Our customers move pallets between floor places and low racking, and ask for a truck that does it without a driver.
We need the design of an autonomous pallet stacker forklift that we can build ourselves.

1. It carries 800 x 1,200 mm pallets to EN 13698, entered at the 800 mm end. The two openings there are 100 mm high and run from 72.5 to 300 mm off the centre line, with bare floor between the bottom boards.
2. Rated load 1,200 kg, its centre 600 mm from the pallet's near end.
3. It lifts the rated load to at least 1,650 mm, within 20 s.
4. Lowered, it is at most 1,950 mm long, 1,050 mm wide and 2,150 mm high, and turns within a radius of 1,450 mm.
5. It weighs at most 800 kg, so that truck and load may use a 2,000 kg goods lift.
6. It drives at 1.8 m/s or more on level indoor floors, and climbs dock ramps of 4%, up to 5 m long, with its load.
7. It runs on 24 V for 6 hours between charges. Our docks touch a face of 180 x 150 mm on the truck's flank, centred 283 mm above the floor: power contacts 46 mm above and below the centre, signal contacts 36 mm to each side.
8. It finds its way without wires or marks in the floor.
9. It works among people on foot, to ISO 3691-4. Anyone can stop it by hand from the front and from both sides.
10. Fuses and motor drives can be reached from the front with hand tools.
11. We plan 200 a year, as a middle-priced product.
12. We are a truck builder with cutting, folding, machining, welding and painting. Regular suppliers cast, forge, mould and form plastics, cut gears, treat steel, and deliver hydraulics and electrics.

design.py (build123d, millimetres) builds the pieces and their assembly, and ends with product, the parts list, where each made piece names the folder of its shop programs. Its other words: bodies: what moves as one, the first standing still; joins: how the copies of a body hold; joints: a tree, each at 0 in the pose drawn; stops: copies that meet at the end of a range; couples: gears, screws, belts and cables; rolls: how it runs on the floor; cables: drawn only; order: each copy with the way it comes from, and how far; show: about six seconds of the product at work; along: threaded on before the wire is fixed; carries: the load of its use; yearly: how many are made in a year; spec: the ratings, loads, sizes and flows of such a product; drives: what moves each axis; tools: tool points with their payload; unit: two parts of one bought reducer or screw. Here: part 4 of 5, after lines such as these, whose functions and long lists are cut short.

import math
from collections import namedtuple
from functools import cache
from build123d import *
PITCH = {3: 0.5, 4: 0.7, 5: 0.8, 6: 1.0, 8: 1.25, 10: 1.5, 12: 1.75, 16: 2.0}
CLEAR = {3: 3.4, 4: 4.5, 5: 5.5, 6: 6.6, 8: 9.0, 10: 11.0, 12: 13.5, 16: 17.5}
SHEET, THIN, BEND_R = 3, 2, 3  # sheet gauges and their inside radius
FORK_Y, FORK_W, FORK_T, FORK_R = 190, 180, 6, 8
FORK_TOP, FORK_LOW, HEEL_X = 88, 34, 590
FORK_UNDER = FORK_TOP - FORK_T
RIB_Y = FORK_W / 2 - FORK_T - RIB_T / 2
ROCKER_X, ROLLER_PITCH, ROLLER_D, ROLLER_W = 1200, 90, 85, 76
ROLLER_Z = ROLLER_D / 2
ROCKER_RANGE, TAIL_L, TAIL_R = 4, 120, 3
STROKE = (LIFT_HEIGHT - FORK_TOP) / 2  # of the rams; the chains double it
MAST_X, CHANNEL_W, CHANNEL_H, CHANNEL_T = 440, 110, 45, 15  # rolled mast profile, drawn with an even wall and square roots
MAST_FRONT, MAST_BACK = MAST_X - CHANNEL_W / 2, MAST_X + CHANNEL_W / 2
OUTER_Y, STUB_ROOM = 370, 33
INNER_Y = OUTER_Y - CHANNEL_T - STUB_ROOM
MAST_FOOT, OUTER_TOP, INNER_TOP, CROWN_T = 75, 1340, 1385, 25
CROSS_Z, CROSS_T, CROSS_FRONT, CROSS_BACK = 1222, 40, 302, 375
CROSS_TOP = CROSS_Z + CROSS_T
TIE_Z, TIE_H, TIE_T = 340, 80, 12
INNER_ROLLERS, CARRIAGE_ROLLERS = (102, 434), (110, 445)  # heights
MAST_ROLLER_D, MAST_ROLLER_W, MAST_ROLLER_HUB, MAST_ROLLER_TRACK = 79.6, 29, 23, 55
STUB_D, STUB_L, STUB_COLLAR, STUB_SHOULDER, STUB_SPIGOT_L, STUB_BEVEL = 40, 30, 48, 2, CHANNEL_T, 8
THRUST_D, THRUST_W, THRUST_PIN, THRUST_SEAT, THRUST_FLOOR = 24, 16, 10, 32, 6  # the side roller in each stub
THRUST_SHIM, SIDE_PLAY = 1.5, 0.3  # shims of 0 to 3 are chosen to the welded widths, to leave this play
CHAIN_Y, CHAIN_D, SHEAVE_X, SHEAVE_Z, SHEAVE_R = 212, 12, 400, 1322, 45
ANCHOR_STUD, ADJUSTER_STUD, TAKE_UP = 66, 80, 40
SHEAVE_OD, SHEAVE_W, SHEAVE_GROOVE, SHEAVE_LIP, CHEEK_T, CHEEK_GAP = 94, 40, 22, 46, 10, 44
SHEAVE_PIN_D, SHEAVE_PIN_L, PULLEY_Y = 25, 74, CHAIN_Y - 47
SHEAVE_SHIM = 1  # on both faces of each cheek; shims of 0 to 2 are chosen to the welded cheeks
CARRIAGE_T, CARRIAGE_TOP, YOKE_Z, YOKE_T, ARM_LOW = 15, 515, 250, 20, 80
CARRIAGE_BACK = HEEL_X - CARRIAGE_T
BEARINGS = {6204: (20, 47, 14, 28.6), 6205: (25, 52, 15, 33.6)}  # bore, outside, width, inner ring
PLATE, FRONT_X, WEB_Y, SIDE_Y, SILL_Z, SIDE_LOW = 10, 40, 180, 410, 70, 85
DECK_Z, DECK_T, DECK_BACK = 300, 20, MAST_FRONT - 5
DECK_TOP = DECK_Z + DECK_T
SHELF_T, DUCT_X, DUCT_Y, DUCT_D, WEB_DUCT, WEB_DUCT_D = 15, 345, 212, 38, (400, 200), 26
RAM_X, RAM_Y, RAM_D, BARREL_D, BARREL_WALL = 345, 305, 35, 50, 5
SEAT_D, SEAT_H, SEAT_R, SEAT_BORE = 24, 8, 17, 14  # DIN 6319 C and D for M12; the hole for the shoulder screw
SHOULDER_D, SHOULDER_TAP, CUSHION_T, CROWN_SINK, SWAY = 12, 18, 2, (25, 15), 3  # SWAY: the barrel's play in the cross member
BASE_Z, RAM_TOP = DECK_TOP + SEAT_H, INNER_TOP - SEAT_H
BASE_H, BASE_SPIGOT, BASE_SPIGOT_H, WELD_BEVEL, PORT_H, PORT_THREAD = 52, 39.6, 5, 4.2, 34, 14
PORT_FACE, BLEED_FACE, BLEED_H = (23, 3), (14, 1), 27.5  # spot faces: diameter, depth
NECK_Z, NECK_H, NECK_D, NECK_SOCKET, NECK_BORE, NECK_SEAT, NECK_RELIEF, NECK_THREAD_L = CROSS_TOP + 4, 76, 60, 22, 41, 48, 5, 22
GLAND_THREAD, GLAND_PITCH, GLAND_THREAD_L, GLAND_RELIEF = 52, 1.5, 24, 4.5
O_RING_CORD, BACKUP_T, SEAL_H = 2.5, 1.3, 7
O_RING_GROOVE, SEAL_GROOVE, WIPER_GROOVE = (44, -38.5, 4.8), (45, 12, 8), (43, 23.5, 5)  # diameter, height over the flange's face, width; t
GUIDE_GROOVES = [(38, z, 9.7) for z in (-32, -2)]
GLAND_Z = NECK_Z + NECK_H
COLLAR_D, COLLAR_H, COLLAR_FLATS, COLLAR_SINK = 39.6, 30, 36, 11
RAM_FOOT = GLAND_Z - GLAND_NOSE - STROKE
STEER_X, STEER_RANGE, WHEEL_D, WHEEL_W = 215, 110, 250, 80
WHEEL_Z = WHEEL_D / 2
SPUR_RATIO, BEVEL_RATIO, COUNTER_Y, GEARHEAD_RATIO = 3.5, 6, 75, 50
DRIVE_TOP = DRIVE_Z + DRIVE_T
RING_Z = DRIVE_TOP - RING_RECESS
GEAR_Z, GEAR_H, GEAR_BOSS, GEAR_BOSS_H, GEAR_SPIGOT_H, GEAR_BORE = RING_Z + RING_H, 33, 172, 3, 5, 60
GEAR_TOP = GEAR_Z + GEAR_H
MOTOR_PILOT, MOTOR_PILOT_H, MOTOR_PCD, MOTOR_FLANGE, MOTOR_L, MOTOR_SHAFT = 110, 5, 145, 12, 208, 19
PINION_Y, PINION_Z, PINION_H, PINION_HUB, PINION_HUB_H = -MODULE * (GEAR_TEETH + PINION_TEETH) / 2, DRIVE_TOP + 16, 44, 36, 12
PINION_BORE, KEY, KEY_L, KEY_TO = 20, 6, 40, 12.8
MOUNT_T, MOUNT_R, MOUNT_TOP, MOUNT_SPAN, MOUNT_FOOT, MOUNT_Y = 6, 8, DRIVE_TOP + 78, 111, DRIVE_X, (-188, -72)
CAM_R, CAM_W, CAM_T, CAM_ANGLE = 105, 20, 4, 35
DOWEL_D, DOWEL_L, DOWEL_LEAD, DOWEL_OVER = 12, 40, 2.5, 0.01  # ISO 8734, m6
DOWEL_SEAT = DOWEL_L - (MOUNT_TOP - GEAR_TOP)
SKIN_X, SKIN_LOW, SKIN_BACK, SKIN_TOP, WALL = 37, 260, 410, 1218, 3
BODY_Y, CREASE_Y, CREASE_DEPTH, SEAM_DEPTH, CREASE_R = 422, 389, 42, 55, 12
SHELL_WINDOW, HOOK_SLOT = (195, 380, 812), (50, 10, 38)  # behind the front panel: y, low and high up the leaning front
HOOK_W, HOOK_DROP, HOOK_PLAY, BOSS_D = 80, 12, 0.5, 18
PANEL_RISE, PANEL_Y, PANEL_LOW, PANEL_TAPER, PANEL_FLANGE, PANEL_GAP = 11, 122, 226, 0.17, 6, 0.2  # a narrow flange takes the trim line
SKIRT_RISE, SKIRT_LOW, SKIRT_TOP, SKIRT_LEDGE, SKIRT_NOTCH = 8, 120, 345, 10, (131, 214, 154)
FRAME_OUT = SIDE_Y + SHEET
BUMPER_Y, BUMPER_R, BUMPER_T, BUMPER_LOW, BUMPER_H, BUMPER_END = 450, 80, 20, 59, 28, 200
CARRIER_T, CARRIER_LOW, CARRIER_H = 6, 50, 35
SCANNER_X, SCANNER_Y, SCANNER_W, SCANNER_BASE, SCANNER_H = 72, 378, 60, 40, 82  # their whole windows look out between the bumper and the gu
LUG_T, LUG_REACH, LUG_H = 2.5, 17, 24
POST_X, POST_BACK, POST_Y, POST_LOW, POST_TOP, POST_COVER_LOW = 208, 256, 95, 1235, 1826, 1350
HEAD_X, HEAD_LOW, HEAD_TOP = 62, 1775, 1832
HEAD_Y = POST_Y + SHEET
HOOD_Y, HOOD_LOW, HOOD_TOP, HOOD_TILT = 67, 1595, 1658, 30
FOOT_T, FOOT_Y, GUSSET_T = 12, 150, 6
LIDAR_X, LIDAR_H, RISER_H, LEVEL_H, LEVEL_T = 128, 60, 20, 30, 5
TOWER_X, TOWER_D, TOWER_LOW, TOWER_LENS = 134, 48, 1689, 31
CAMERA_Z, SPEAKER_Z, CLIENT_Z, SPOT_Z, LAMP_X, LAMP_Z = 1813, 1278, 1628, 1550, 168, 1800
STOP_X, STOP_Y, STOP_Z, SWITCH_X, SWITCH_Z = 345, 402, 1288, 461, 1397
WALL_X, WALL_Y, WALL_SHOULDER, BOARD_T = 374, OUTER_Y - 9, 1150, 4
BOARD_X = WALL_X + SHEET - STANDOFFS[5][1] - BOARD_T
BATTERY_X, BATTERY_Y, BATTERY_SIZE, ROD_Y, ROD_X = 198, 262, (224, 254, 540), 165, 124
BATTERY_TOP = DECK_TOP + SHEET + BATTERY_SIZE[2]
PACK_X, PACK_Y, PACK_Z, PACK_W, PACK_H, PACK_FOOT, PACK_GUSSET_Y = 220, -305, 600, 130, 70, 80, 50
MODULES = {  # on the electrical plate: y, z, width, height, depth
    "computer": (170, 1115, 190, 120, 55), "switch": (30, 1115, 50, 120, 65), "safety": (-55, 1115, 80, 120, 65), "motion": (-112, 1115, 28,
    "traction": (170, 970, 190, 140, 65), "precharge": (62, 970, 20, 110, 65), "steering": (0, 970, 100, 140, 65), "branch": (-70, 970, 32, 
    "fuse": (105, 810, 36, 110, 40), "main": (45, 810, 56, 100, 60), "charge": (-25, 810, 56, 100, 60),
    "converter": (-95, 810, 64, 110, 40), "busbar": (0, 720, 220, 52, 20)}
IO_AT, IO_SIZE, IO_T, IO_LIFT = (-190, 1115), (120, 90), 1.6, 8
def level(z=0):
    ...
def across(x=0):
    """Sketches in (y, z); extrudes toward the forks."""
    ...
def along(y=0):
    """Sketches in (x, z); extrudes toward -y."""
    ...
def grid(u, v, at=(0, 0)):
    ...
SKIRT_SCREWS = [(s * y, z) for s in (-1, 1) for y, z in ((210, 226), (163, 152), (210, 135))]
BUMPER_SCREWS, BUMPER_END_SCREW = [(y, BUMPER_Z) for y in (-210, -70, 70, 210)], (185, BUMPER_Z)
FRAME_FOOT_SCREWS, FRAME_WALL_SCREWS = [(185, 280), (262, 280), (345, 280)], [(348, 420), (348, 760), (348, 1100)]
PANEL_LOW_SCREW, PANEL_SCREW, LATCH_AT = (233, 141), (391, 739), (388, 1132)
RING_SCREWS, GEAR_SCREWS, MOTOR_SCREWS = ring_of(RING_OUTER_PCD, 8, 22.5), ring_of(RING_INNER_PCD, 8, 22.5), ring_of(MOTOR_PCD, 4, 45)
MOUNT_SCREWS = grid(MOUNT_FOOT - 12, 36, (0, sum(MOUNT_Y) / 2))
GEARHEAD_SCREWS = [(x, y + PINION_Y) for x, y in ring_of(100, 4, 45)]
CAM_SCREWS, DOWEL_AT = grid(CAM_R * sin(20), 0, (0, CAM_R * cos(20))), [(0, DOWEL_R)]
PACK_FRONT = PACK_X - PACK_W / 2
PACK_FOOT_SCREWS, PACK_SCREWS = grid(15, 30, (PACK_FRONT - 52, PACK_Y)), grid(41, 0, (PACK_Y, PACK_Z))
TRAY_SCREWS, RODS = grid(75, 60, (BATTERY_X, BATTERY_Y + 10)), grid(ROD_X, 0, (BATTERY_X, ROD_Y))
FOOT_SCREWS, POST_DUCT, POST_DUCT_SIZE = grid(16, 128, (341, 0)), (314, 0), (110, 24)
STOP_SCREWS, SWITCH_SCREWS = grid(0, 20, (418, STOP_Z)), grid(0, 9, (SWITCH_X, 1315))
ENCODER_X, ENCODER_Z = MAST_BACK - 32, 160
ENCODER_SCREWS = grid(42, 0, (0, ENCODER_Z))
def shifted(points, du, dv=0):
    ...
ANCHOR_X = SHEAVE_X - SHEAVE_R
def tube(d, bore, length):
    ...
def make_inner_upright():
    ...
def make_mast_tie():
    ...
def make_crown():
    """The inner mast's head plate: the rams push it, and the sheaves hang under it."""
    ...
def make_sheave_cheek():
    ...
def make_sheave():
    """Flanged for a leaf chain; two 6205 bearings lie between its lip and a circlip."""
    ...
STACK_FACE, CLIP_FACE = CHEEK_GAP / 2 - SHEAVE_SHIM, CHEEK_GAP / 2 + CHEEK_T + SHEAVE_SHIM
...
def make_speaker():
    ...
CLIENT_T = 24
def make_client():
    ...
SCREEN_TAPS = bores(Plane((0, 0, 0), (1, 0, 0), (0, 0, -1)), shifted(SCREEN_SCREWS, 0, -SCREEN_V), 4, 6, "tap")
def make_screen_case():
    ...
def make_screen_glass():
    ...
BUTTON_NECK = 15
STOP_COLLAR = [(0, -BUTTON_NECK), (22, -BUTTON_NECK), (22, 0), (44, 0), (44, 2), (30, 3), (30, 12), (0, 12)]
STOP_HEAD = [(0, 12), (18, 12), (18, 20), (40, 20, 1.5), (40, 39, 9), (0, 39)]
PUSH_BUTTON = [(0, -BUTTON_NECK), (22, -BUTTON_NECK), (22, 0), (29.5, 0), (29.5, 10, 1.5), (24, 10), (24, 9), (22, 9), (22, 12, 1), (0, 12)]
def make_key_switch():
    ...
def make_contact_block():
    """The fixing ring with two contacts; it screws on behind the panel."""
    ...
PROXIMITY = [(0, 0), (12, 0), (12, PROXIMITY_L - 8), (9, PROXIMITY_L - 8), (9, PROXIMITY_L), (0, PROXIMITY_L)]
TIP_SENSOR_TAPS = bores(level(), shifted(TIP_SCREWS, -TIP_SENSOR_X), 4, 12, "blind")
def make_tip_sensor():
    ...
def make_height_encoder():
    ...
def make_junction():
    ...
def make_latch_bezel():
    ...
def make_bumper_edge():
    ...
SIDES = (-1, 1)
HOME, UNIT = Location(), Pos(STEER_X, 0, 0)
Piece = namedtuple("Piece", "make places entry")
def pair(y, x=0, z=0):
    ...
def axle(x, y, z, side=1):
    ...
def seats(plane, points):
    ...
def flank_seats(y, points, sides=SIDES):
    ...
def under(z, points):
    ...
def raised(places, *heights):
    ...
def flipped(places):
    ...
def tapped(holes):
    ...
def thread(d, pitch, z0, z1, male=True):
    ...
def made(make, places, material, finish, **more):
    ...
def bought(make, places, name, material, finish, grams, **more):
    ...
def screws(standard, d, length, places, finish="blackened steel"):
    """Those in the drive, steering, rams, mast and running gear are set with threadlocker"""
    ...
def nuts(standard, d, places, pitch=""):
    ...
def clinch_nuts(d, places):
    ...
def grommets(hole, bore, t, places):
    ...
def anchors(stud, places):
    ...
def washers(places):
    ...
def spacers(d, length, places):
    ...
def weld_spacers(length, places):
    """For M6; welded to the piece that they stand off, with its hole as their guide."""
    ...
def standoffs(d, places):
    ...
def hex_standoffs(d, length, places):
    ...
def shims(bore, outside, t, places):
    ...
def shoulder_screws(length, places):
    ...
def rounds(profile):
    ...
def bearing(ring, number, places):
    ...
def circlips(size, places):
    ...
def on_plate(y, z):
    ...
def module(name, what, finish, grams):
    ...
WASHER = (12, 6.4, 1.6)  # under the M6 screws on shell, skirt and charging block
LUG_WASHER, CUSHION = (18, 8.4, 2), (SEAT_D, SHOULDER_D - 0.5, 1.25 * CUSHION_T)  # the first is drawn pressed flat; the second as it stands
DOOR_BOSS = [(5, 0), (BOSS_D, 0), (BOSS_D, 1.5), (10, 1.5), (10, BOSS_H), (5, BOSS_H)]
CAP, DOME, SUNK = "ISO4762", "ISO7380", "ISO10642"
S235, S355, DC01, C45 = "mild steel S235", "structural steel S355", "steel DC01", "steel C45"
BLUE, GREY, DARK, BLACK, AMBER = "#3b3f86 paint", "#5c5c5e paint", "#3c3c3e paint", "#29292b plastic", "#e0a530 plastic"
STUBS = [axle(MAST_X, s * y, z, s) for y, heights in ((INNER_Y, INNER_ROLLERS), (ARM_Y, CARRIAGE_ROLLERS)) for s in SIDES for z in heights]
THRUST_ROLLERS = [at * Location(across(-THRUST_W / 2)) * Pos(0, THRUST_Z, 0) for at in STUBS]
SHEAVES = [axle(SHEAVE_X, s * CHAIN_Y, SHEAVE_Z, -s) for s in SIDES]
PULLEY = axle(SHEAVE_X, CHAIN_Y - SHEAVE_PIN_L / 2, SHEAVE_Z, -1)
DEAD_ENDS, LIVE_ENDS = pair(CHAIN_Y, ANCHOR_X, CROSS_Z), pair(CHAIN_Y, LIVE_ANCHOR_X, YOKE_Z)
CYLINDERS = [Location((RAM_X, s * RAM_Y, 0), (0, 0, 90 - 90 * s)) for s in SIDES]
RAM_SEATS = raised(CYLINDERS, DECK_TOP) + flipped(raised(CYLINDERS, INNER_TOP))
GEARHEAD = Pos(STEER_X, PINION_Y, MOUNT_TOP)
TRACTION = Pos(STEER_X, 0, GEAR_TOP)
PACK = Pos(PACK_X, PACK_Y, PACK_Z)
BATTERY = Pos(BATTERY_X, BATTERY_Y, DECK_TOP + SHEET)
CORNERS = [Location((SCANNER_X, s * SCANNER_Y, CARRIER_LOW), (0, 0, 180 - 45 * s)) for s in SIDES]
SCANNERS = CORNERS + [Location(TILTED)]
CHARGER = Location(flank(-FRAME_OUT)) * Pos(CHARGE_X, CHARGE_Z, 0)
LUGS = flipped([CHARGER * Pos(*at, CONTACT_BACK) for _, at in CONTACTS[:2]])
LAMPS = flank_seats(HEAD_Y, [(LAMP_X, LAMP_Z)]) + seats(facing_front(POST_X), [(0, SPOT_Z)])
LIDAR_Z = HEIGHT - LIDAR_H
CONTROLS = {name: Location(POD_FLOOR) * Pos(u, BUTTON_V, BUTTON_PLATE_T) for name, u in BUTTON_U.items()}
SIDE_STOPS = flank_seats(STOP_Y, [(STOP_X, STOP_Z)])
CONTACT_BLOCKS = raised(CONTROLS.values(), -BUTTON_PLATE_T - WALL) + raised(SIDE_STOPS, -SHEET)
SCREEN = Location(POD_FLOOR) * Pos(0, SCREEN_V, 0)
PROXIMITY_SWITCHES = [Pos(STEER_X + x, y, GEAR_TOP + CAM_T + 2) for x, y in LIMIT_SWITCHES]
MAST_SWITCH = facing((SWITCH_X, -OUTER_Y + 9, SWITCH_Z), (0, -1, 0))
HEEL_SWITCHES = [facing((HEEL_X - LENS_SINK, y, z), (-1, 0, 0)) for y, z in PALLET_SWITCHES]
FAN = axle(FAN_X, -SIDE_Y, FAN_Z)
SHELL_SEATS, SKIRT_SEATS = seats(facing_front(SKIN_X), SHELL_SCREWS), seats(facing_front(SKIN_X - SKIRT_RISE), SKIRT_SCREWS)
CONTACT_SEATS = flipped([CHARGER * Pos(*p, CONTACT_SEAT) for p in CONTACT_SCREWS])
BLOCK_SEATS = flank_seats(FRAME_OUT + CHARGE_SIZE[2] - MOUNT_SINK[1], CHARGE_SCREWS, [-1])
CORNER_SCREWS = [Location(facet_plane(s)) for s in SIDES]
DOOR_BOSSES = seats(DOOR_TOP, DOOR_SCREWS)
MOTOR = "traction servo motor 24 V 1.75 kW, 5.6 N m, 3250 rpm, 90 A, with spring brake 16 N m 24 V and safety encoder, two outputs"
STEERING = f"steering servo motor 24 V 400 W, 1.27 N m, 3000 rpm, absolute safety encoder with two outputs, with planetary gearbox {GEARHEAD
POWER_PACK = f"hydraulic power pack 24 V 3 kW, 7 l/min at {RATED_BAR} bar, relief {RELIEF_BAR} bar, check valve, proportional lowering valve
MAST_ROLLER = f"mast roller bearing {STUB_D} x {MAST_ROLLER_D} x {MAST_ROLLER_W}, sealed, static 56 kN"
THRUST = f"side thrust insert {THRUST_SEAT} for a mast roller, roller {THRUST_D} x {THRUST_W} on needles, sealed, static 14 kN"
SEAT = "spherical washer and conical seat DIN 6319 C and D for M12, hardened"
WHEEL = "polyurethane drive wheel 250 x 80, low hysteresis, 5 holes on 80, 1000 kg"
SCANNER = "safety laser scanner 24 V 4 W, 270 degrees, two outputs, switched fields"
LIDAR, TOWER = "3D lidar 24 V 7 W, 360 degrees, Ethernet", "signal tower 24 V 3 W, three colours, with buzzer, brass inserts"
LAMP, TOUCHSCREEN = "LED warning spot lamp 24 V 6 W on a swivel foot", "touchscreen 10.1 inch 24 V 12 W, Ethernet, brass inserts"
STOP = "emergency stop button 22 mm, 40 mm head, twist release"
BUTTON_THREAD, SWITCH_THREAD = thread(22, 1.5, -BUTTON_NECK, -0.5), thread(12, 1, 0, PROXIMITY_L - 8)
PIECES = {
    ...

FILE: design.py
    "Wheel rim": bought(make_wheel_rim, [UNIT * Location(WHEEL_SIDE)], WHEEL, "cast iron", DARK, 5200),
    "Wheel tyre": bought(rounds(WHEEL_TYRE), [UNIT * Location(WHEEL_SIDE)], WHEEL, "polyurethane", AMBER, 1700),
    "Wheel screw": screws(CAP, 12, 30, seats(along(8), shifted(WHEEL_SCREWS, STEER_X, WHEEL_Z))),
    "Steering gear": made(make_steering_gear, [Pos(STEER_X, 0, GEAR_Z)], "alloy steel 42CrMo4", "blackened steel"),
    "Gear screw": screws(CAP, 8, 70, seats(level(GEAR_TOP - GEAR_SINK), shifted(GEAR_SCREWS, STEER_X))),
    "Stop dowel": bought(make_stop_dowel, seats(level(GEAR_TOP - DOWEL_SEAT), shifted(DOWEL_AT, STEER_X)), f"hardened dowel pin {DOWEL_D} m6 x {DOWEL_L}, steel, ISO 8734", "hardened steel, 60 HRC", "ground steel", 35),
    "Steering cam": made(make_steering_cam, [TRACTION], S235, "zinc steel"),
    "Cam screw": screws(DOME, 5, 12, seats(level(GEAR_TOP + CAM_T), shifted(CAM_SCREWS, STEER_X))),
    "Traction stator": bought(make_traction_stator, [TRACTION], MOTOR, "aluminium", "black paint", 8200),
    "Traction rotor": bought(make_traction_rotor, [TRACTION], MOTOR, "steel", "ground steel", 4300),
    "Brake body": bought(rounds(BRAKE_BODY), raised([TRACTION], BRAKE_Z), MOTOR, "steel", "zinc steel", 2900),
    "Brake disc": bought(rounds(BRAKE_DISC), raised([TRACTION], BRAKE_Z), MOTOR, "aluminium", "grey", 260),
    "Motor encoder": bought(rounds(MOTOR_ENCODER), raised([TRACTION], BRAKE_Z + BRAKE_H), MOTOR, "aluminium", "aluminium", 220),
    "Motor screw": screws(CAP, 8, 30, seats(level(GEAR_TOP + MOTOR_FLANGE), shifted(MOTOR_SCREWS, STEER_X))),
    "Steering mount": made(make_steering_mount, [UNIT], S235, "zinc steel"),
    "Steering motor": bought(make_steering_motor, [GEARHEAD], STEERING, "aluminium", "black paint", 3700),
    "Steering shaft": bought(make_steering_shaft, [GEARHEAD], STEERING, "steel", "ground steel", 280, threads=tapped(STEERING_SHAFT_TAPS)),
    "Gearhead screw": screws(CAP, 6, 16, seats(level(MOUNT_TOP + GEARHEAD_FLANGE), shifted(GEARHEAD_SCREWS, STEER_X))),
    "Pinion key": bought(make_parallel_key, [Pos(STEER_X + 6.5, PINION_Y, PINION_Z + (PINION_H + 0.5) / 2)], f"parallel key DIN 6885 A {KEY} x {KEY} x {KEY_L}", "steel", "steel", 11),
    "Steering pinion": made(make_steering_pinion, [Pos(STEER_X, PINION_Y, PINION_Z)], "case-hardening steel 16MnCr5", "blackened steel"),
    "Pinion washer": bought(lambda: tube(24, 8.4, 2), under(PINION_Z, [(STEER_X, PINION_Y)]), "large washer ISO 7093 M8", "steel", "zinc steel", 6),
    "Pinion screw": screws(CAP, 8, 16, under(PINION_Z - 2, [(STEER_X, PINION_Y)])),
    "Mount screw": screws(CAP, 8, 20, seats(level(DRIVE_TOP + MOUNT_T), shifted(MOUNT_SCREWS, STEER_X))),
    "Proximity switch": bought(rounds(PROXIMITY), PROXIMITY_SWITCHES, "inductive proximity switch M12 x 1, range 4, 24 V, PNP, NC", "brass", "nickel", 25, threads=SWITCH_THREAD),
    "Mast switch": bought(rounds(PROXIMITY), [MAST_SWITCH], "inductive safety switch M12 x 1, range 4, 24 V, two outputs, on while it sees steel", "brass", "nickel", 25, threads=SWITCH_THREAD),
    "Switch nut": nuts("ISO4035", 12, raised(PROXIMITY_SWITCHES, MOUNT_TOP - GEAR_TOP - CAM_T - 2) + raised(HEEL_SWITCHES, CARRIAGE_T - LENS_SINK) + raised([MAST_SWITCH], 9 + SHEET, 3), "x1"),
    # lift cylinders
    "Cylinder base": made(make_cylinder_base, raised(CYLINDERS, BASE_Z), S355, DARK),
    "Barrel": made(make_barrel, raised(CYLINDERS, BASE_Z + BASE_H), S355, DARK),
    "Cylinder neck": made(make_cylinder_neck, raised(CYLINDERS, NECK_Z), S355, DARK, threads=thread(GLAND_THREAD, GLAND_PITCH, NECK_H, NECK_H - NECK_THREAD_L, False) + tapped(CYLINDER_NECK_HOLES)),
    "Ram": made(make_ram, raised(CYLINDERS, RAM_FOOT), "hardened shaft steel", "chrome"),
    "Ram collar": made(make_ram_collar, raised(CYLINDERS, RAM_FOOT - COLLAR_H), "phosphor bronze", "bronze"),
    "Collar screw": screws(CAP, 10, 45, flipped(raised(CYLINDERS, RAM_FOOT - COLLAR_H + COLLAR_SINK))),
    "Gland": made(make_gland, raised(CYLINDERS, GLAND_Z), C45, "blackened steel", threads=thread(GLAND_THREAD, GLAND_PITCH, -GLAND_THREAD_L, -GLAND_RELIEF)),
    "Gland O-ring": Piece(make_o_ring, raised(CYLINDERS, GLAND_Z + O_RING_GROOVE[1] + (O_RING_GROOVE[2] - BACKUP_T) / 2), {"bought": f"ORING {O_RING_GROOVE[0]}x{O_RING_CORD}", "material": "rubber NBR"}),
    "Back-up ring": bought(lambda: make_split_ring(GLAND_PILOT, O_RING_GROOVE[0], BACKUP_T), raised(CYLINDERS, GLAND_Z + sum(O_RING_GROOVE[1:]) - BACKUP_T), "split back-up ring 44 x 48 x 1.3", "PTFE", "white plastic", 0.8, flexible=True),
    "Guide ring": bought(lambda: make_split_ring(GUIDE_GROOVES[0][0], RAM_D + 0.06, GUIDE_GROOVES[0][2] - 0.2), raised(CYLINDERS, *[GLAND_Z + z + 0.1 for _, z, _ in GUIDE_GROOVES]),
                         "split rod guide ring 35 x 38 x 9.5", "phenolic laminate", "brown", 2, flexible=True),
    "Rod seal": bought(make_rod_seal, flipped(raised(CYLINDERS, GLAND_Z + sum(SEAL_GROOVE[1:]) - 0.5)), "hydraulic rod seal 35 x 45 x 7, polyurethane u-cup, 400 bar", "TPU", "blue", 4.2),
    "Wiper": bought(make_wiper, raised(CYLINDERS, GLAND_Z + WIPER_GROOVE[1]), "rod wiper 35 x 43 x 5 / 8, NBR, ISO 6195 A", "rubber NBR", "black rubber", 3),
    "Seat ring": bought(make_seat_ring, RAM_SEATS, SEAT, "steel", "blackened steel", 10),
    "Seat washer": bought(make_seat_washer, RAM_SEATS, SEAT, "steel", "blackened steel", 8),
    "Seat cushion": bought(lambda: tube(*CUSHION), flipped(raised(CYLINDERS, DECK_Z)) + raised(CYLINDERS, INNER_TOP + CROWN_T - CROWN_SINK[1]), "rubber washer 24 x 11.5 x 2.5, NBR", "rubber NBR", "black rubber", 1),
    "Base screw": shoulder_screws(SEAT_H + DECK_T + CUSHION_T, flipped(raised(CYLINDERS, BASE_Z))),
    "Hose valve": bought(make_hose_valve, [axle(RAM_X, s * (RAM_Y - PORT_R), BASE_Z + PORT_H, -s) for s in SIDES], "hose-burst valve M14 x 1.5, 10 l/min, 250 bar", "steel", "zinc steel", 55, threads=thread(PORT_THREAD, 1.5, -12, 0)),
    "Bleed plug": bought(make_bleed_plug, [axle(RAM_X, s * (RAM_Y - BLEED_R), NECK_Z + BLEED_H, -s) for s in SIDES], "port plug M8 x 1 with captive seal, 400 bar", "steel", "zinc steel", 6, threads=thread(8, 1, -8, 0)),
    "Ram screw": shoulder_screws(SEAT_H + CROWN_T - CROWN_SINK[1] + CUSHION_T, raised(CYLINDERS, RAM_TOP)),
    # inner mast
    "Inner upright": made(make_inner_upright, [Location((MAST_X, s * INNER_Y, MAST_FOOT), (0, 0, 90 + 90 * s)) for s in SIDES], S355, GREY),
    "Mast tie": made(make_mast_tie, [Pos(MAST_FRONT, 0, TIE_Z)], S355, GREY),
    "Crown": made(make_crown, [Pos(0, 0, INNER_TOP)], S355, GREY),
    "Sheave cheek": made(make_sheave_cheek, [Pos(SHEAVE_X, s * CHAIN_Y + k * (CHEEK_GAP + CHEEK_T) / 2, SHEAVE_Z) for s in SIDES for k in SIDES], S355, GREY),
    "Roller stub": made(make_roller_stub, STUBS, S355, "steel"),
    "Thrust shim": shims(22, 30, THRUST_SHIM, raised(STUBS, THRUST_FLOOR)),
    "Thrust carrier": bought(make_thrust_carrier, STUBS, THRUST, "steel", "steel", 90),
    "Thrust roller": bought(lambda: tube(THRUST_D, THRUST_PIN + 0.1, THRUST_W), THRUST_ROLLERS, THRUST, "bearing steel", "ground steel", 46),
    "Mast roller inner ring": bought(lambda: make_mast_roller(True), raised(STUBS, STUB_SHOULDER), MAST_ROLLER, "bearing steel", "ground steel", 250),
    "Mast roller outer ring": bought(lambda: make_mast_roller(False), raised(STUBS, STUB_SHOULDER), MAST_ROLLER, "bearing steel", "ground steel", 530),
    "Stub circlip": circlips(STUB_D, raised(STUBS, STUB_SHOULDER + MAST_ROLLER_HUB + 0.05)),
    "Sheave": made(make_sheave, SHEAVES, C45, "blackened steel"),
    "Sheave bearing inner ring": bearing(make_bearing_inner, 6205, raised(SHEAVES, -BEARINGS[6205][2], 0)),
    "Sheave bearing outer ring": bearing(make_bearing_outer, 6205, raised(SHEAVES, -BEARINGS[6205][2], 0)),
    "Sheave circlip": circlips(52, raised(SHEAVES, BEARINGS[6205][2] + 0.05)),
    "Sheave spacer": made(make_sheave_spacer, raised(SHEAVES, -STACK_FACE, BEARINGS[6205][2]), S235, "zinc steel"),
    "Sheave shim": shims(SHEAVE_PIN_D, 35, SHEAVE_SHIM, raised(SHEAVES, -CLIP_FACE, -CHEEK_GAP / 2, STACK_FACE, CLIP_FACE - SHEAVE_SHIM)),
    "Sheave pin": made(make_sheave_pin, SHEAVES, C45, "blackened steel"),
    "Pin circlip": circlips(SHEAVE_PIN_D, raised(SHEAVES, -CLIP_FACE - 1.25, CLIP_FACE + 0.05)),
    "Cable pulley": bought(rounds([(12.1, 0.2), (98, 0.2), (98, 3), (83, 7), (83, 13), (98, 17), (98, 19.8), (12.1, 19.8)]), [PULLEY], "nylon cable pulley 98 x 20, bore 12", "PA6", BLACK, 150),
    "Pulley screw": shoulder_screws(20, [PULLEY]),
    "Chain anchor": anchors(ANCHOR_STUD, raised(DEAD_ENDS, CROSS_T)),
    "Adjusting anchor": anchors(ADJUSTER_STUD, raised(LIVE_ENDS, YOKE_T + TAKE_UP)),
    "Anchor nut": nuts("ISO4032", 16, flipped(DEAD_ENDS + LIVE_ENDS)),
    "Anchor lock nut": nuts("ISO4035", 16, flipped(raised(DEAD_ENDS, -NUTS["ISO4032", 16][1])) + raised(LIVE_ENDS, YOKE_T)),
    "Cable gland": bought(make_cable_gland, [Pos(ANCHOR_X, PULLEY_Y, CROSS_TOP)], "nylon dome gland for a cable of 6, thread M12 x 1.5", "PA6", BLACK, 4, threads=thread(12, 1.5, -7, 0)),
    # carriage
    "Carriage plate": made(make_carriage_plate, [Pos(CARRIAGE_BACK, 0, 0)], S355, GREY),
    "Carriage arm": made(make_carriage_arm, pair(FORK_Y + RIB_Y), S355, GREY),
    "Fork rib": made(make_fork_rib, pair(FORK_Y - RIB_Y), S355, GREY),

    "Chain yoke": made(make_chain_yoke, [Pos(0, 0, YOKE_Z)], S355, GREY),
    "Fork": made(make_fork, pair(FORK_Y), S355, GREY),
    "Fork nose": made(make_fork_nose, pair(FORK_Y), S235, GREY),
    "Heel cheek": made(make_heel_cheek, [Pos(0, s * FORK_Y + k * (FORK_W - FORK_T) / 2, 0) for s in SIDES for k in SIDES], S355, GREY),
    "Tip sensor": bought(make_tip_sensor, pair(FORK_Y, TIP_SENSOR_X, FORK_UNDER), "diffuse photocell 24 V, PNP, 0.5 m", "PBT", BLACK, 60, threads=tapped(TIP_SENSOR_TAPS)),
    "Tip screw": screws(SUNK, 4, 16, [at for s in SIDES for at in seats(level(FORK_TOP), shifted(TIP_SCREWS, 0, s * FORK_Y))]),
    "Pallet switch": bought(rounds(PROXIMITY), HEEL_SWITCHES, "photocell M12 x 1 with background suppression, set to 50 mm, 24 V, PNP", "brass", "nickel", 25, threads=SWITCH_THREAD),
    "Junction box": bought(make_junction, [Pos(JUNCTION_X, 0, YOKE_Z + YOKE_T)], "sensor junction box, 4 x M8 sockets", "PA6", BLACK, 110),
    "Junction screw": screws(CAP, 5, 12, seats(level(YOKE_Z + YOKE_T + 4), JUNCTION_SCREWS)),
    "Height encoder": bought(make_height_encoder, seats(facing_front(MAST_BACK), [(0, ENCODER_Z)]), "draw-wire safety encoder 2 m, 24 V, two channels, CANopen Safety", "aluminium", "aluminium", 450),
    "Encoder screw": screws(CAP, 6, 16, seats(facing_front(MAST_BACK - 4), ENCODER_SCREWS)),
    "Wire eye": bought(rounds([(0, -10), (5, -10), (5, 0), (10, 0), (10, 8, 3), (0, 8)]), under(YOKE_Z, [(ENCODER_X, 0)]), "draw-wire end stud M5", "steel", "zinc steel", 6, threads=thread(5, 0.8, -10, 0)),
    # power and electrics
    "Deck grommet": grommets(DUCT_D, DUCT_D - 4, DECK_T, pair(DUCT_Y, DUCT_X, DECK_TOP)),
    "Web grommet": grommets(WEB_DUCT_D, WEB_DUCT_D - 6, PLATE, [axle(WEB_DUCT[0], -WEB_Y, WEB_DUCT[1])]),
    "Back wall": made(make_back_wall, [HOME], DC01, DARK),
    "Wall nut": clinch_nuts(5, flipped(flank_seats(SIDE_Y - SHEET, FRAME_WALL_SCREWS))),
    "Plate standoff": standoffs(5, seats(facing_front(WALL_X + SHEET), PLATE_SCREWS)),
    "Wall spacer": hex_standoffs(5, round(MAST_FRONT - WALL_X - SHEET), seats(facing_front(MAST_FRONT), WALL_SCREWS)),
    "Wall screw": screws(CAP, 5, 8, seats(facing_front(WALL_X), WALL_SCREWS)),
    "Electrical plate": made(make_electrical_plate, [Pos(BOARD_X, 0, 0)], "galvanised steel DX51D", "zinc steel"),
    "Plate screw": screws(CAP, 5, 12, seats(facing_front(BOARD_X), PLATE_SCREWS)),
    "Navigation computer": module("computer", "navigation computer 24 V 25 W, fanless, Ethernet and CAN", "#2f6fb5 paint", 1400),
    "Ethernet switch": module("switch", "Ethernet switch, 8 ports, 24 V 5 W", "dark grey plastic", 380),
    "Safety controller": module("safety", "safety controller 24 V 5 W, two channels, outputs 2 A", "yellow plastic", 450),
    "Motion monitor": module("motion", "safe speed and position monitor for the safety controller, 24 V 3 W, three encoders", "yellow plastic", 160),
    "Traction drive": module("traction", "servo drive 24 V, 100 A, 280 A peak, separate logic supply, CANopen, safe stop and torque off, brake output", "black paint", 2100),
    "Steering drive": module("steering", "servo drive 24 V, 25 A, 70 A peak, separate logic supply, CANopen, safe torque off", "black paint", 900),
    "Pump controller": module("pump", "pump motor controller 24 V 200 A, separate logic supply, CANopen, proportional valve output, analogue input", "black paint", 1600),
    "Main fuse": module("fuse", "fuse 250 A in a covered holder", BLACK, 160),
    "Branch fuses": module("branch", "covered holder with two blade fuses, 30 A and 15 A", BLACK, 120),
    "Main contactor": module("main", "DC contactor 250 A, coil 24 V, with mirror contact", "grey plastic", 640),
    "Precharge relay": module("precharge", "precharge relay 24 V with resistor 10 Ohm 50 W", "grey plastic", 140),
    "Charge contactor": module("charge", "DC contactor 150 A, coil 24 V, with mirror contact and fuse 125 A", "grey plastic", 560),
    "Converter": module("converter", "isolated DC/DC converter 24 V to 24 V 240 W, fused, with remote on and off", "aluminium", 520),
    "Minus bar": module("busbar", "covered bus bar 300 A, 6 studs", BLACK, 420),
    "Module screw": screws(CAP, 4, 8, seats(facing_front(BOARD_X - 4), [p for name in MODULES for p in module_screws(name)])),
    "IO board": made(make_io_board, raised([on_plate(*IO_AT)], IO_LIFT), "FR4", "green"),
    "Board spacer": spacers(3, IO_LIFT, seats(facing_front(BOARD_X), IO_SCREWS)),
    "Board screw": screws(CAP, 3, 14, seats(facing_front(BOARD_X - IO_LIFT - IO_T), IO_SCREWS)),
    "Battery tray": made(make_battery_tray, [Pos(BATTERY_X, BATTERY_Y, DECK_TOP)], DC01, DARK),
    "Tray screw": screws(DOME, 6, 12, seats(level(DECK_TOP + SHEET), TRAY_SCREWS)),
    "Battery": bought(make_battery, [BATTERY], "lithium iron phosphate battery 24 V 200 Ah in a steel case, with protection board, thermistors, CAN, isolator, inlet for a hand charger and lifting eyes", "steel", "#47505a paint", 58000),
    "Battery rod": Piece(rounds([(0, -580), (8, -580), (8, 0), (0, 0)]), seats(level(DECK_Z + 584), RODS), {"bought": "ROD M8x580"}),
    "Battery clamp": made(make_battery_clamp, [Pos(BATTERY_X, ROD_Y, BATTERY_TOP)], S235, "zinc steel"),
    "Rod nut": nuts("ISO4032", 8, seats(level(BATTERY_TOP + MOUNT_T), RODS)),
    "Pack bracket": made(make_pack_bracket, [Pos(0, PACK_Y, 0)], S235, DARK),
    "Pack gusset": made(make_pack_gusset, [Pos(0, PACK_Y + s * PACK_GUSSET_Y, 0) for s in SIDES], S235, DARK),
    "Pack foot screw": screws(CAP, 8, 20, seats(level(DECK_TOP + MOUNT_T), PACK_FOOT_SCREWS)),
    "Pack manifold": bought(make_pack_manifold, [PACK], POWER_PACK, "aluminium", "aluminium", 4800, threads=tapped(PACK_TAPS)),
    "Pack motor": bought(make_pack_motor, raised([PACK], PACK_H / 2), POWER_PACK, "steel", "black paint", 11500),
    "Pack tank": bought(make_pack_tank, raised([PACK], -PACK_H / 2), POWER_PACK, "steel", "black paint", 5200),  # with its oil
    "Flange screw": screws(CAP, 6, 20, [PACK * at for at in seats(level(PACK_H / 2 + PACK_FLANGE), PACK_BOLTS)]),
    "Tank screw": screws(CAP, 5, 12, [PACK * Pos(0, 0, -PACK_H / 2) * at.location for at in TANK_SCREWS]),
    "Pressure sensor": bought(make_pressure_sensor, [PACK * Location(flank(PACK_W / 2))], "pressure sensor 0 to 250 bar, 24 V, 4 to 20 mA, M14 x 1.5", "stainless steel", "stainless steel", 70,
                              threads=thread(PORT_THREAD, 1.5, -12, 0)),
    "Pack screw": screws(CAP, 10, 20, seats(facing_front(PACK_FRONT - MOUNT_T), [(-y, z) for y, z in PACK_SCREWS])),
    # post
    "Post": made(make_post, [HOME], DC01, DARK),
    "Head nut": clinch_nuts(5, flipped(flank_seats(POST_Y - SHEET, HEAD_SCREWS))),
    "Post nut": clinch_nuts(4, flipped(flank_seats(POST_Y - SHEET, CLIENT_SCREWS, [-1]) + seats(facing_front(POST_X + SHEET), shifted(LAMP_SCREWS, 0, SPOT_Z)))),
    "Post gusset": made(make_post_gusset, pair(POST_Y + GUSSET_T / 2), S235, DARK),
    "Post wing": made(make_post_wing, [Location((POST_X + 26, s * (POST_Y + GUSSET_T), 1268), (0, 0, 90 - 90 * s)) for s in SIDES], S235, DARK),
    "Post foot": made(make_post_foot, [Pos(0, 0, CROSS_TOP)], S235, DARK),
    "Hood": made(make_hood, [HOME], DC01, DARK),
    "Foot screw": screws(CAP, 8, 25, seats(level(CROSS_TOP + FOOT_T), FOOT_SCREWS)),
    "Speaker": bought(make_speaker, [Pos(POST_X, 0, SPEAKER_Z)], "voice alarm loudspeaker 24 V 5 W, brass inserts", "ABS", "#a2a2a4 plastic", 180, threads=tapped(SPEAKER_TAPS)),
    "Speaker screw": screws(CAP, 4, 10, seats(across(POST_X + SHEET), SPEAKER_SCREWS)),
    "Wireless client": bought(make_client, flank_seats(POST_Y, [(CLIENT_SCREWS[0][0], CLIENT_Z)], [-1]), "wireless client 24 V 4 W, Ethernet, antenna inside", "ABS", "#4a4a4c plastic", 200),
    "Client screw": screws(CAP, 4, 25, flank_seats(POST_Y + CLIENT_T - 4, CLIENT_SCREWS, [-1])),
    "Scanner base": bought(make_scanner_base, SCANNERS, SCANNER, "aluminium", "#3d9be0 paint", 190, threads=tapped(SCANNER_TAPS)),
    "Scanner optics": bought(rounds(SCANNER_OPTICS), SCANNERS, SCANNER, "PC", BLACK, 60),
    "Hood spacer": hex_standoffs(4, HOOD_Y - THIN - SCANNER_W // 2, flank_seats(SCANNER_W / 2, HOOD_SCREWS)),
    "Hood screw": screws(CAP, 4, 8, flank_seats(HOOD_Y, HOOD_SCREWS)),
    "Head": made(make_head, [HOME], DC01, GREY),
    "Riser nut": clinch_nuts(5, under(HEAD_TOP - SHEET, shifted(RISER_SCREWS, LIDAR_X))),
    "Lamp nut": clinch_nuts(4, flipped(flank_seats(HEAD_Y - SHEET, shifted(LAMP_SCREWS, LAMP_X, LAMP_Z)))),
    "Camera": bought(make_camera, [Pos(HEAD_X, 0, CAMERA_Z)], "depth camera 24 V 5 W, Ethernet", "aluminium", "#55554e paint", 260, threads=tapped(CAMERA_TAPS)),
    "Camera screw": screws(CAP, 4, 10, seats(across(HEAD_X + SHEET), CAMERA_SCREWS)),
    "Tower body": bought(make_tower_body, [Pos(TOWER_X, 0, HEAD_TOP - SHEET)], TOWER, "ABS", "white plastic", 110, threads=tapped(TOWER_TAPS)),
    "Tower lamp": bought(rounds(TOWER_LAMP), [Pos(TOWER_X, 0, HEAD_TOP - SHEET)], TOWER, "PC", "#25d030 plastic", 35),
    "Tower screw": screws(CAP, 4, 10, seats(level(HEAD_TOP), TOWER_SCREWS)),
    "Lamp body": bought(make_lamp_body, LAMPS, LAMP, "aluminium", DARK, 190),
    "Lamp lens": bought(make_lamp_lens, LAMPS, LAMP, "PC", "#b82838 plastic", 5),
    "Lamp screw": screws(DOME, 4, 8, [at * Pos(*p, SHEET) for at in LAMPS for p in LAMP_SCREWS]),
    "Riser spacer": spacers(5, RISER_H, seats(level(HEAD_TOP), shifted(RISER_SCREWS, LIDAR_X))),
    "Lidar riser": made(make_lidar_riser, [Pos(LIDAR_X, 0, HEAD_TOP + RISER_H)], DC01, GREY),
    "Level nut": clinch_nuts(4, under(HEAD_TOP + RISER_H, shifted(LEVEL_SCREWS, LIDAR_X))),
    "Riser screw": screws(CAP, 5, 30, seats(level(HEAD_TOP + RISER_H + SHEET), shifted(RISER_SCREWS, LIDAR_X))),
    "Level spacer": spacers(4, LEVEL_H, seats(level(HEAD_TOP + RISER_H + SHEET), shifted(LEVEL_SCREWS, LIDAR_X))),
    "Lidar plate": made(make_lidar_plate, [Pos(LIDAR_X, 0, LIDAR_Z - LEVEL_T)], "aluminium 5052-H32", "aluminium"),
    "Lidar body": bought(make_lidar_body, [Pos(LIDAR_X, 0, LIDAR_Z)], LIDAR, "aluminium", "#c4c4c8 paint", 225, threads=tapped(LIDAR_TAPS)),
    "Lidar dome": bought(rounds(LIDAR_DOME), [Pos(LIDAR_X, 0, LIDAR_Z)], LIDAR, "PC", "#1616c8 plastic", 40),
    "Lidar screw": screws(CAP, 3, 10, under(LIDAR_Z - LEVEL_T, shifted(LIDAR_SCREWS, LIDAR_X))),
    "Level screw": screws(CAP, 4, 40, seats(level(LIDAR_Z), shifted(LEVEL_SCREWS, LIDAR_X))),
    "Grommet": grommets(GROMMET_HOLE, 11, SHEET, seats(level(HEAD_TOP), [LIDAR_DUCT]) + seats(facing_front(POST_X), [(0, HOOD_LOW)])),
    "Head screw": screws(DOME, 5, 8, flank_seats(HEAD_Y, HEAD_SCREWS)),
    "Post cover": made(make_post_cover, [HOME], DC01, DARK),
    "Cover nut": clinch_nuts(4, flipped(flank_seats(COVER_Y - THIN, COVER_SCREWS))),
    "Cover screw": screws(DOME, 4, 8, flank_seats(POST_Y, COVER_SCREWS)),
    # stop buttons and controls
    "Stop bracket": made(make_stop_bracket, [Location((0, 0, STOP_Z), (90 + 90 * s, 0, 0)) for s in SIDES], S355, GREY),
    "Switch bracket": made(make_switch_bracket, [HOME], DC01, GREY),
    "Bracket screw": screws(DOME, 6, 12, flank_seats(OUTER_Y + SHEET, STOP_SCREWS) + flank_seats(OUTER_Y + SHEET, SWITCH_SCREWS, [-1])),
    "Stop collar": bought(rounds(STOP_COLLAR), [CONTROLS["stop"], *SIDE_STOPS], STOP, "PA6", "#e8d24a plastic", 16, threads=BUTTON_THREAD),
    "Stop head": bought(rounds(STOP_HEAD), [CONTROLS["stop"], *SIDE_STOPS], STOP, "PA6", "#d41818 plastic", 14),
    "Start button": bought(rounds(PUSH_BUTTON), [CONTROLS["start"]], "industrial push button 22 mm, green, lit 24 V", "PA6", "#3c9a48 plastic", 14, threads=BUTTON_THREAD),
    "Reset button": bought(rounds(PUSH_BUTTON), [CONTROLS["reset"]], "industrial push button 22 mm, white, lit 24 V", "PA6", "white plastic", 14, threads=BUTTON_THREAD),
    "Mode button": bought(rounds(PUSH_BUTTON), [CONTROLS["mode"]], "industrial push button 22 mm, steel", "stainless steel", "stainless steel", 30, threads=BUTTON_THREAD),
    "Key switch": bought(make_key_switch, [CONTROLS["key"]], "panel key switch 22 mm, 2 positions", "zinc", "chrome", 45, threads=BUTTON_THREAD),
    "Contact block": bought(make_contact_block, CONTACT_BLOCKS, "fixing ring M22 with two contacts 24 V 3 A", "PA6", "grey plastic", 28, threads=thread(22, 1.5, 0, -BUTTON_NECK, False)),
    "Button plate": made(make_button_plate, [Location(POD_FLOOR)], "aluminium 5052-H32", "#46464a paint"),
    "Screen case": bought(make_screen_case, [SCREEN], TOUCHSCREEN, "ABS", "#3a3a3c plastic", 950, threads=tapped(SCREEN_TAPS)),
    "Screen glass": bought(make_screen_glass, [SCREEN], TOUCHSCREEN, "glass", "#f2f2ee plastic", 150),
    "Screen screw": screws(DOME, 4, 8, flipped(seats(POD_FLOOR.offset(-WALL), SCREEN_SCREWS))),
    # bumper
    "Bumper carrier": made(make_bumper_carrier, [HOME], S235, DARK),
    "Scanner shelf": made(make_scanner_shelf, raised(CORNERS, -CARRIER_T), S235, DARK),
    "Scanner screw": screws(CAP, 4, 12, flipped([at * Pos(*p, -CARRIER_T) for at in CORNERS for p in SCANNER_SCREWS])),
    "Bumper spacer": weld_spacers(14, seats(facing_front(FRONT_X), BUMPER_SCREWS) + flank_seats(SIDE_Y, [BUMPER_END_SCREW])),
    "Bumper screw": screws(SUNK, 6, 30, seats(facing_front(BUMPER_T), BUMPER_SCREWS) + flank_seats(BUMPER_Y - BUMPER_T, [BUMPER_END_SCREW])),
    "Bumper edge": bought(make_bumper_edge, [HOME], "safety switching edge 20 x 28, self-adhesive, 8.2 kOhm", "rubber EPDM", "#4a4a48 rubber", 520),
    # covers
    "Side frame": made(make_side_frame, pair(SIDE_Y + SHEET / 2), "galvanised steel DX51D", "zinc steel"),
    "Frame standoff": standoffs(6, flank_seats(SIDE_Y, [PANEL_SCREW, LATCH_AT])),
    "Fan nut": clinch_nuts(4, flank_seats(FRAME_OUT, FAN_SCREWS, [-1])),
    "Fan": bought(make_fan, [FAN], "fan 120 x 25, 24 V 3 W", "PBT", BLACK, 160),
    "Fan screw": screws(CAP, 4, 30, [FAN * Pos(*p, 25) for p in grid(52.5, 52.5)]),
    "Frame foot screw": screws(DOME, 6, 12, flank_seats(FRAME_OUT, FRAME_FOOT_SCREWS)),
    "Frame screw": screws(DOME, 5, 8, flank_seats(FRAME_OUT, FRAME_WALL_SCREWS)),
    "Shell": made(make_shell, [HOME], "ABS", "#3b3f86 plastic"),
    "Shell bracket": made(make_shell_bracket, [Location(bracket_plane(z)) * Rot(0, 90 - 90 * s, 0) for s in SIDES for z in BRACKET_Z], "galvanised steel DX51D", "zinc steel"),
    "Bracket nut": clinch_nuts(5, flipped(flank_seats(SIDE_Y - SHEET, BRACKET_SCREWS))),
    "Corner nut": clinch_nuts(5, flipped(raised(CORNER_SCREWS, -WALL - SHEET))),
    "Front panel": made(make_front_panel, [HOME], "ABS", BLACK),
    "Door hook": made(make_door_hook, seats(LEANING, [(HOOK_SLOT[1], 0), (SHELL_WINDOW[1], 0)]), "galvanised steel DX51D", "zinc steel"),
    "Door boss": bought(rounds(DOOR_BOSS), DOOR_BOSSES, f"bonding boss M5 x {BOSS_H}, base {BOSS_D}", "steel", "zinc steel", 6, threads=thread(5, PITCH[5], BOSS_H, 0, False)),
    "Door screw": screws(DOME, 5, 10, raised(DOOR_BOSSES, PANEL_RISE)),
    "Shell washer": washers(SHELL_SEATS),
    "Shell screw": screws(DOME, 6, 12, raised(SHELL_SEATS, WASHER[2])),
    "Shell side screw": screws(DOME, 5, 8, flank_seats(FRAME_OUT, BRACKET_SCREWS)),
    "Left guard": made(make_left_guard, [HOME], DC01, DARK),
    "Right guard": made(make_right_guard, [HOME], DC01, DARK),
    "Skirt spacer": weld_spacers(5, seats(facing_front(FRONT_X), SKIRT_SCREWS)),
    "Corner spacer": bought(lambda: tube(BOSS_D, CLEAR[5], SKIRT_RISE - WALL), CORNER_SCREWS, f"plastic spacer {BOSS_D} x {CLEAR[5]} x {SKIRT_RISE - WALL}", "ABS", BLACK, 1.2),
    "Skirt": made(make_skirt, [HOME], "ABS", "#3b3f86 plastic"),
    "Skirt washer": washers(SKIRT_SEATS),
    "Skirt screw": screws(DOME, 6, 20, raised(SKIRT_SEATS, WASHER[2])),
    "Corner screw": screws(DOME, 5, 16, raised(CORNER_SCREWS, SKIRT_RISE)),
    "Panel spacer": weld_spacers(7, flank_seats(SIDE_Y, [PANEL_LOW_SCREW])),
    "Charging side panel": made(make_charging_side_panel, [Pos(0, THIN / 2 - BODY_Y, 0)], DC01, BLUE),
    "Side panel": made(make_side_panel, [Pos(0, BODY_Y - THIN / 2, 0)], DC01, BLUE),
    "Panel foot screw": screws(DOME, 6, 20, flank_seats(BODY_Y, [PANEL_LOW_SCREW])),
    "Panel screw": screws(DOME, 6, 12, flank_seats(BODY_Y, [PANEL_SCREW])),
    "Latch bezel": bought(make_latch_bezel, flank_seats(BODY_Y, [LATCH_AT]), "oval cup for a panel screw M6", "PA6", BLACK, 3),
    "Latch screw": screws(DOME, 6, 12, flank_seats(BODY_Y + 1.5, [LATCH_AT])),
    "Charging block": made(make_charging_block, [CHARGER], "acetal (POM)", "#3a3a3c plastic"),
    "Charging strip": made(make_charging_strip, [CHARGER * Pos(*at, CONTACT_BACK) for _, at in CONTACTS[:2]], "copper", "#e08a28 copper"),
    "Signal pad": made(make_signal_pad, [CHARGER * Pos(*at, CONTACT_BACK) for _, at in CONTACTS[2:]], "brass C260", "brass"),
    "Contact washer": washers(CONTACT_SEATS),
    "Contact screw": screws(CAP, 6, 20, raised(CONTACT_SEATS, WASHER[2]), "brass"),
    "Charging lug": bought(make_cable_lug, LUGS, "angled tubular cable lug 25 mm2 for M8, tinned", "copper", "tin", 16),
    "Lug washer": bought(lambda: tube(*LUG_WASHER), raised(LUGS, LUG_T), "conical spring washer DIN 6796 for M8", "spring steel", "zinc steel", 3),
    "Lug screw": screws(CAP, 8, 12, raised(LUGS, LUG_T + LUG_WASHER[2]), "stainless steel"),
    "Block washer": washers(BLOCK_SEATS),
    "Block screw": screws(CAP, 6, 55, raised(BLOCK_SEATS, WASHER[2]), "stainless steel"),
}


def copies(name):
    piece = PIECES[name]
    shape = piece.make()
    return [at * shape for at in piece.places]


# ---------------------------------------------------------------- how the copies hold together and move

UP, DOWN, FORWARD, REARWARD, LEFT, RIGHT = [0, 0, 1], [0, 0, -1], [-1, 0, 0], [1, 0, 0], [0, -1, 0], [0, 1, 0]
OUTWARD, BOTH, FOUR, EIGHT = {1: LEFT, 2: RIGHT}, (1, 2), range(1, 5), range(1, 9)


def named(name, *numbers):
    """Copies of a piece: those numbered, or all."""
    return [f"{name}-{k}" for k in numbers or range(1, len(PIECES[name].places) + 1)]


def every(*names):
    return [copy for name in names for copy in named(name)]


def twin(k):
    return 2 * k - 1, 2 * k


def spot(name, k=1, x=0, y=0, z=0):
    return [round(v, 3) for v in (PIECES[name].places[k - 1] * Pos(x, y, z)).position]


def normal(name, k=1, sign=1):
    return [round(sign * v, 4) + 0.0 for v in PIECES[name].places[k - 1].z_axis.direction]


def fixed(how, firsts, seconds):
    """Joins copy to copy; the shorter list's copies each take several of the other's in turn."""
    count = max(len(firsts), len(seconds))
    return [[firsts[k * len(firsts) // count], seconds[k * len(seconds) // count], how] for k in range(count)]


def welds(name, *others):
    return [join for other in others for join in fixed("weld", named(name), named(other))]


def hinge(name, on, at, axis, **more):
    return {"name": name, "type": "hinge", "on": on, "moves": name, "at": list(at), "axis": axis, **more}


def put(copies, way, travel):
    return [{"put": copies, "from": way, "travel": travel}]


def first(*copies):
    return [{"put": list(copies)}]


def sideways(name, travel):
    return [step for k in BOTH for step in put(named(name, k), OUTWARD[k], travel)]


def seated(name, travel, *numbers, sign=1):
    """Copies that go in along their own axes; those that face one way share a step."""
    ways = {}
    for k in numbers or range(1, len(PIECES[name].places) + 1):
        ways.setdefault(tuple(normal(name, k, sign)), []).append(f"{name}-{k}")
    return [step for way, same in ways.items() for step in put(same, list(way), travel)]


def group(name, steps):
    return [{"group": name, "steps": steps}]


def rings(name, k):
    return [f"{name} inner ring-{k}", f"{name} outer ring-{k}"]


def stub_parts(*numbers):
    return [copy for name in ("Roller stub", "Thrust shim", "Thrust carrier", "Mast roller inner ring", "Stub circlip") for copy in named(name, *numbers)]

BODIES = {
    "chassis": [],
    "steering": every("Slewing inner ring", "Gear case", "Steering gear", "Gear screw", "Stop dowel", "Steering cam", "Cam screw", "Traction stator", "Brake body", "Motor encoder", "Motor screw"),
    "steering pinion": every("Steering shaft", "Pinion key", "Steering pinion", "Pinion washer", "Pinion screw"),
    "traction rotor": every("Traction rotor", "Input pinion", "Brake disc"),
    "countershaft": every("Countershaft"),
    "drive wheel": every("Output shaft", "Wheel rim", "Wheel tyre", "Wheel screw"),
    "inner mast": every("Inner upright", "Mast tie", "Crown", "Sheave cheek", "Ram", "Ram collar", "Collar screw", "Ram screw", "Sheave pin", "Sheave spacer", "Sheave shim",
                        "Sheave bearing inner ring", "Pin circlip", "Pulley screw") + stub_parts(1, 2, 3, 4) + [copy for name in ("Seat ring", "Seat washer", "Seat cushion") for copy in named(name, 3, 4)],
    "carriage": (every("Carriage plate", "Carriage arm", "Fork rib", "Chain yoke", "Fork", "Fork nose", "Heel cheek", "Tip sensor", "Tip screw", "Pallet switch", "Junction box", "Junction screw", "Wire eye", "Adjusting anchor")
                 + stub_parts(5, 6, 7, 8) + named("Switch nut", 3, 4) + [copy for name in ("Anchor nut", "Anchor lock nut") for copy in named(name, 3, 4)]),
    "cable pulley": every("Cable pulley"),
    **{f"sheave {k}": named("Sheave", k) + named("Sheave circlip", k) + named("Sheave bearing outer ring", *twin(k)) for k in BOTH},
    **{f"mast roller {k}": named("Mast roller outer ring", k) for k in EIGHT},
    **{f"thrust roller {k}": named("Thrust roller", k) for k in EIGHT},
    **{f"rocker {k}": [copy for name in ("Rocker", "Rocker bush", "Roller axle", "Roller sleeve") for copy in named(name, *twin(k))]
       + [copy for j in twin(k) for name in ("Roller shim", "Roller bearing inner ring", "Axle spring pin") for copy in named(name, *twin(j))] for k in BOTH},
    **{f"load roller {k}": named("Roller core", k) + named("Roller tyre", k) + named("Roller bearing outer ring", *twin(k)) for k in FOUR},
    **{f"castor {k}": named("Castor fork", k) for k in BOTH},
    **{f"castor wheel {k}": named("Castor wheel", k) for k in BOTH},
}

JOINTS = [
    hinge("steering", "chassis", (STEER_X, 0, RING_Z), UP, range=[-STEER_RANGE, STEER_RANGE]),
    hinge("steering pinion", "chassis", (STEER_X, PINION_Y, PINION_Z), UP),
    hinge("drive wheel", "steering", (STEER_X, 0, WHEEL_Z), RIGHT),
    hinge("countershaft", "steering", (STEER_X, COUNTER_Y, WHEEL_D), UP),
    hinge("traction rotor", "steering", (STEER_X, 0, GEAR_TOP), UP),
    # Barrels and rams also rock on their seats, by half a degree under the rated load
    {"name": "lift", "type": "slide", "on": "chassis", "moves": "inner mast", "at": [MAST_X, 0, INNER_ROLLERS[0]], "axis": UP, "range": [0, STROKE]},
    {"name": "forks", "type": "slide", "on": "inner mast", "moves": "carriage", "at": [MAST_X, 0, CARRIAGE_ROLLERS[0]], "axis": UP, "range": [0, STROKE]},
    hinge("cable pulley", "inner mast", (SHEAVE_X, PULLEY_Y, SHEAVE_Z), RIGHT),
    *[hinge(f"sheave {k}", "inner mast", spot("Sheave", k), RIGHT) for k in BOTH],
    *[hinge(f"mast roller {k}", "inner mast" if k < 5 else "carriage", spot("Mast roller outer ring", k, z=MAST_ROLLER_W / 2), RIGHT) for k in EIGHT],
    *[hinge(f"thrust roller {k}", "inner mast" if k < 5 else "carriage", spot("Thrust roller", k, z=THRUST_W / 2), REARWARD) for k in EIGHT],
    # The floor, not the load, sets each rocker
    *[hinge(f"rocker {k}", "chassis", (ROCKER_X, s * FORK_Y, ROLLER_Z), RIGHT, range=[-ROCKER_RANGE, ROCKER_RANGE], holds_by="load") for k, s in zip(BOTH, SIDES)],
    *[hinge(f"load roller {k}", f"rocker {(k + 1) // 2}", spot("Roller core", k), RIGHT) for k in FOUR],
    # Each castor's wheel also rises on its spring, so that the drive wheel keeps its grip
    *[hinge(f"castor {k}", "chassis", spot("Castor fork", k), UP) for k in BOTH],
    *[hinge(f"castor wheel {k}", f"castor {k}", spot("Castor wheel", k), RIGHT) for k in BOTH],
]

JOINS = [
    # MIG welds
    *welds("Web", "Rear plate", "Bulkhead", "Front plate", "Deck", "Mast foot", "Castor shelf"),
    *welds("Side plate", "Rear plate", "Deck", "Castor shelf"),
    *fixed("weld", named("Side plate"), named("Jack lug", 1, 3, 2, 4)),
    *welds("Deck", "Bulkhead", "Front plate"),
    *welds("Rear plate", "Leg bar", "Mast foot", "Left upright", "Right upright"),
    *fixed("weld", named("Leg bar"), named("Leg strip", 1, 2)), *fixed("weld", named("Leg bar"), named("Leg strip", 3, 4)), *welds("Leg bar", "Leg toe"),
    *fixed("weld", every("Left upright", "Right upright"), named("Mast foot")),
    *[join for name in ("Left upright", "Right upright") for join in welds(name, "Cross member", "Deck")],
    *welds("Barrel", "Cylinder base", "Cylinder neck"),
    *welds("Inner upright", "Mast tie", "Crown"), *welds("Crown", "Sheave cheek"),
    *fixed("weld", every("Inner upright", "Carriage arm"), named("Roller stub")),
    *welds("Carriage plate", "Carriage arm", "Fork rib", "Chain yoke", "Fork"), *welds("Fork", "Carriage arm", "Fork rib", "Fork nose"), *welds("Chain yoke", "Carriage arm", "Fork rib"),
    *fixed("weld", named("Heel cheek"), ["Carriage arm-1", "Fork rib-1", "Fork rib-2", "Carriage arm-2"]), *welds("Fork", "Heel cheek"),
    *welds("Post gusset", "Post", "Post wing", "Post foot"), *welds("Post", "Hood"), *welds("Bumper carrier", "Scanner shelf", "Bumper spacer"), *welds("Pack bracket", "Pack gusset"),
    *fixed("weld", named("Skirt spacer"), every("Right guard", "Left guard")), *fixed("weld", named("Panel spacer"), every("Left guard", "Right guard")),
    # press fits and self-clinching fasteners
    *fixed("press", named("Rocker spring pin"), named("Leg bar")), *fixed("press", named("Rocker bush"), named("Rocker")),
    *fixed("press", named("Axle spring pin"), named("Roller axle")), *fixed("press", named("Axle spring pin"), named("Rocker", 1, 2, 1, 2, 3, 4, 3, 4)),
    *fixed("press", named("Roller bearing outer ring"), named("Roller core")),
    *fixed("press", named("Sheave bearing outer ring"), named("Sheave")), *fixed("press", named("Stop dowel"), named("Steering gear")),
    *[join for nut, sheet in (("Wall nut", "Back wall"), ("Plate standoff", "Back wall"), ("Head nut", "Post"), ("Post nut", "Post"), ("Cover nut", "Post cover"), ("Riser nut", "Head"), ("Lamp nut", "Head"),
                              ("Level nut", "Lidar riser"), ("Frame standoff", "Side frame"), ("Bracket nut", "Shell bracket")) for join in fixed("press", named(nut), named(sheet))],
    *fixed("press", named("Fan nut"), named("Side frame", 1)), *fixed("press", named("Corner nut"), named("Shell bracket", 1, 3)),
    *fixed("snap", named("Pin circlip"), named("Sheave pin")),
    # retaining compound in the stubs, methacrylate adhesive on the covers, acrylic tape under the bumper edge
    *fixed("glue", named("Thrust carrier"), named("Roller stub")),
    *fixed("glue", named("Shell"), every("Shell bracket", "Door boss", "Corner spacer")), *fixed("glue", named("Front panel"), named("Door hook")), *fixed("glue", named("Bumper edge"), named("Bumper carrier")),
]


def roller_steps(k):
    near, far = twin(k)
    return group(f"load roller {k}", first(f"Roller core-{k}", f"Roller tyre-{k}") + put(rings("Roller bearing", near), LEFT, 20) + put(named("Roller sleeve", k), RIGHT, 70)
                 + put(rings("Roller bearing", far), RIGHT, 20) + put(named("Roller axle", k), RIGHT, 100) + put(named("Roller shim", near), LEFT, 15) + put(named("Roller shim", far), RIGHT, 15))


def rocker_steps(k):
    near, far = twin(k)
    return (roller_steps(near) + roller_steps(far)
            + group(f"rocker {k}", first(f"Rocker-{near}") + put([f"@load roller {near}"], RIGHT, 20) + put([f"@load roller {far}"], RIGHT, 20) + put(named("Rocker", far), RIGHT, 15)
                    + seated("Axle spring pin", 42, *twin(near), *twin(far)) + seated("Rocker bush", 12, near, far))
            + [{"put": [f"@rocker {k}"], "path": [[17, 0, 0], [0, 0, 100]]}] + seated("Rocker pin", 45, near, far) + seated("Rocker spring pin", 55, near, far))


def seat_screw_steps(name, k, cushion):
    return group(f"{name.lower()} {k}", first(f"{name}-{k}") + seated("Seat cushion", 50, cushion, sign=-1)) + put([f"@{name.lower()} {k}"], normal(name, k), 55)


def cylinder_steps(k):
    """It is built and pressure-tested on the bench, and let down through the cross member onto its seat."""
    lower, upper = twin(k)
    return (group(f"barrel {k}", first(f"Barrel-{k}") + put(named("Cylinder base", k), DOWN, 12) + put(named("Cylinder neck", k), UP, 30))
            + group(f"ram {k}", first(f"Ram-{k}") + put(named("Ram collar", k), DOWN, 15) + seated("Collar screw", 60, k))
            + group(f"gland {k}", first(f"Gland-{k}") + put(named("Guide ring", lower), DOWN, 22) + put(named("Guide ring", upper), UP, 35) + put(named("Rod seal", k), UP, 25) + put(named("Wiper", k), UP, 12)
                    + put(named("Back-up ring", k), DOWN, 12) + put(named("Gland O-ring", k), DOWN, 10))
            + group(f"cylinder {k}", first(f"@barrel {k}") + put([f"@ram {k}"], UP, 960) + put([f"@gland {k}"], UP, 90))
            + put(unit("Seat ring", "Seat washer", k=k), UP, 15) + put([f"@cylinder {k}"], UP, 1020) + seat_screw_steps("Base screw", k, k)
            + seated("Hose valve", 16, k) + seated("Bleed plug", 12, k) + put(unit("Seat ring", "Seat washer", k=k + 2), UP, 15))


def mast_roller_steps(*numbers):
    return (seated("Thrust shim", 28, *numbers) + [step for k in numbers for parts in (unit("Thrust carrier", "Thrust roller", k=k), rings("Mast roller", k)) for step in put(parts, normal("Roller stub", k), 32)]
            + seated("Stub circlip", 10, *numbers))
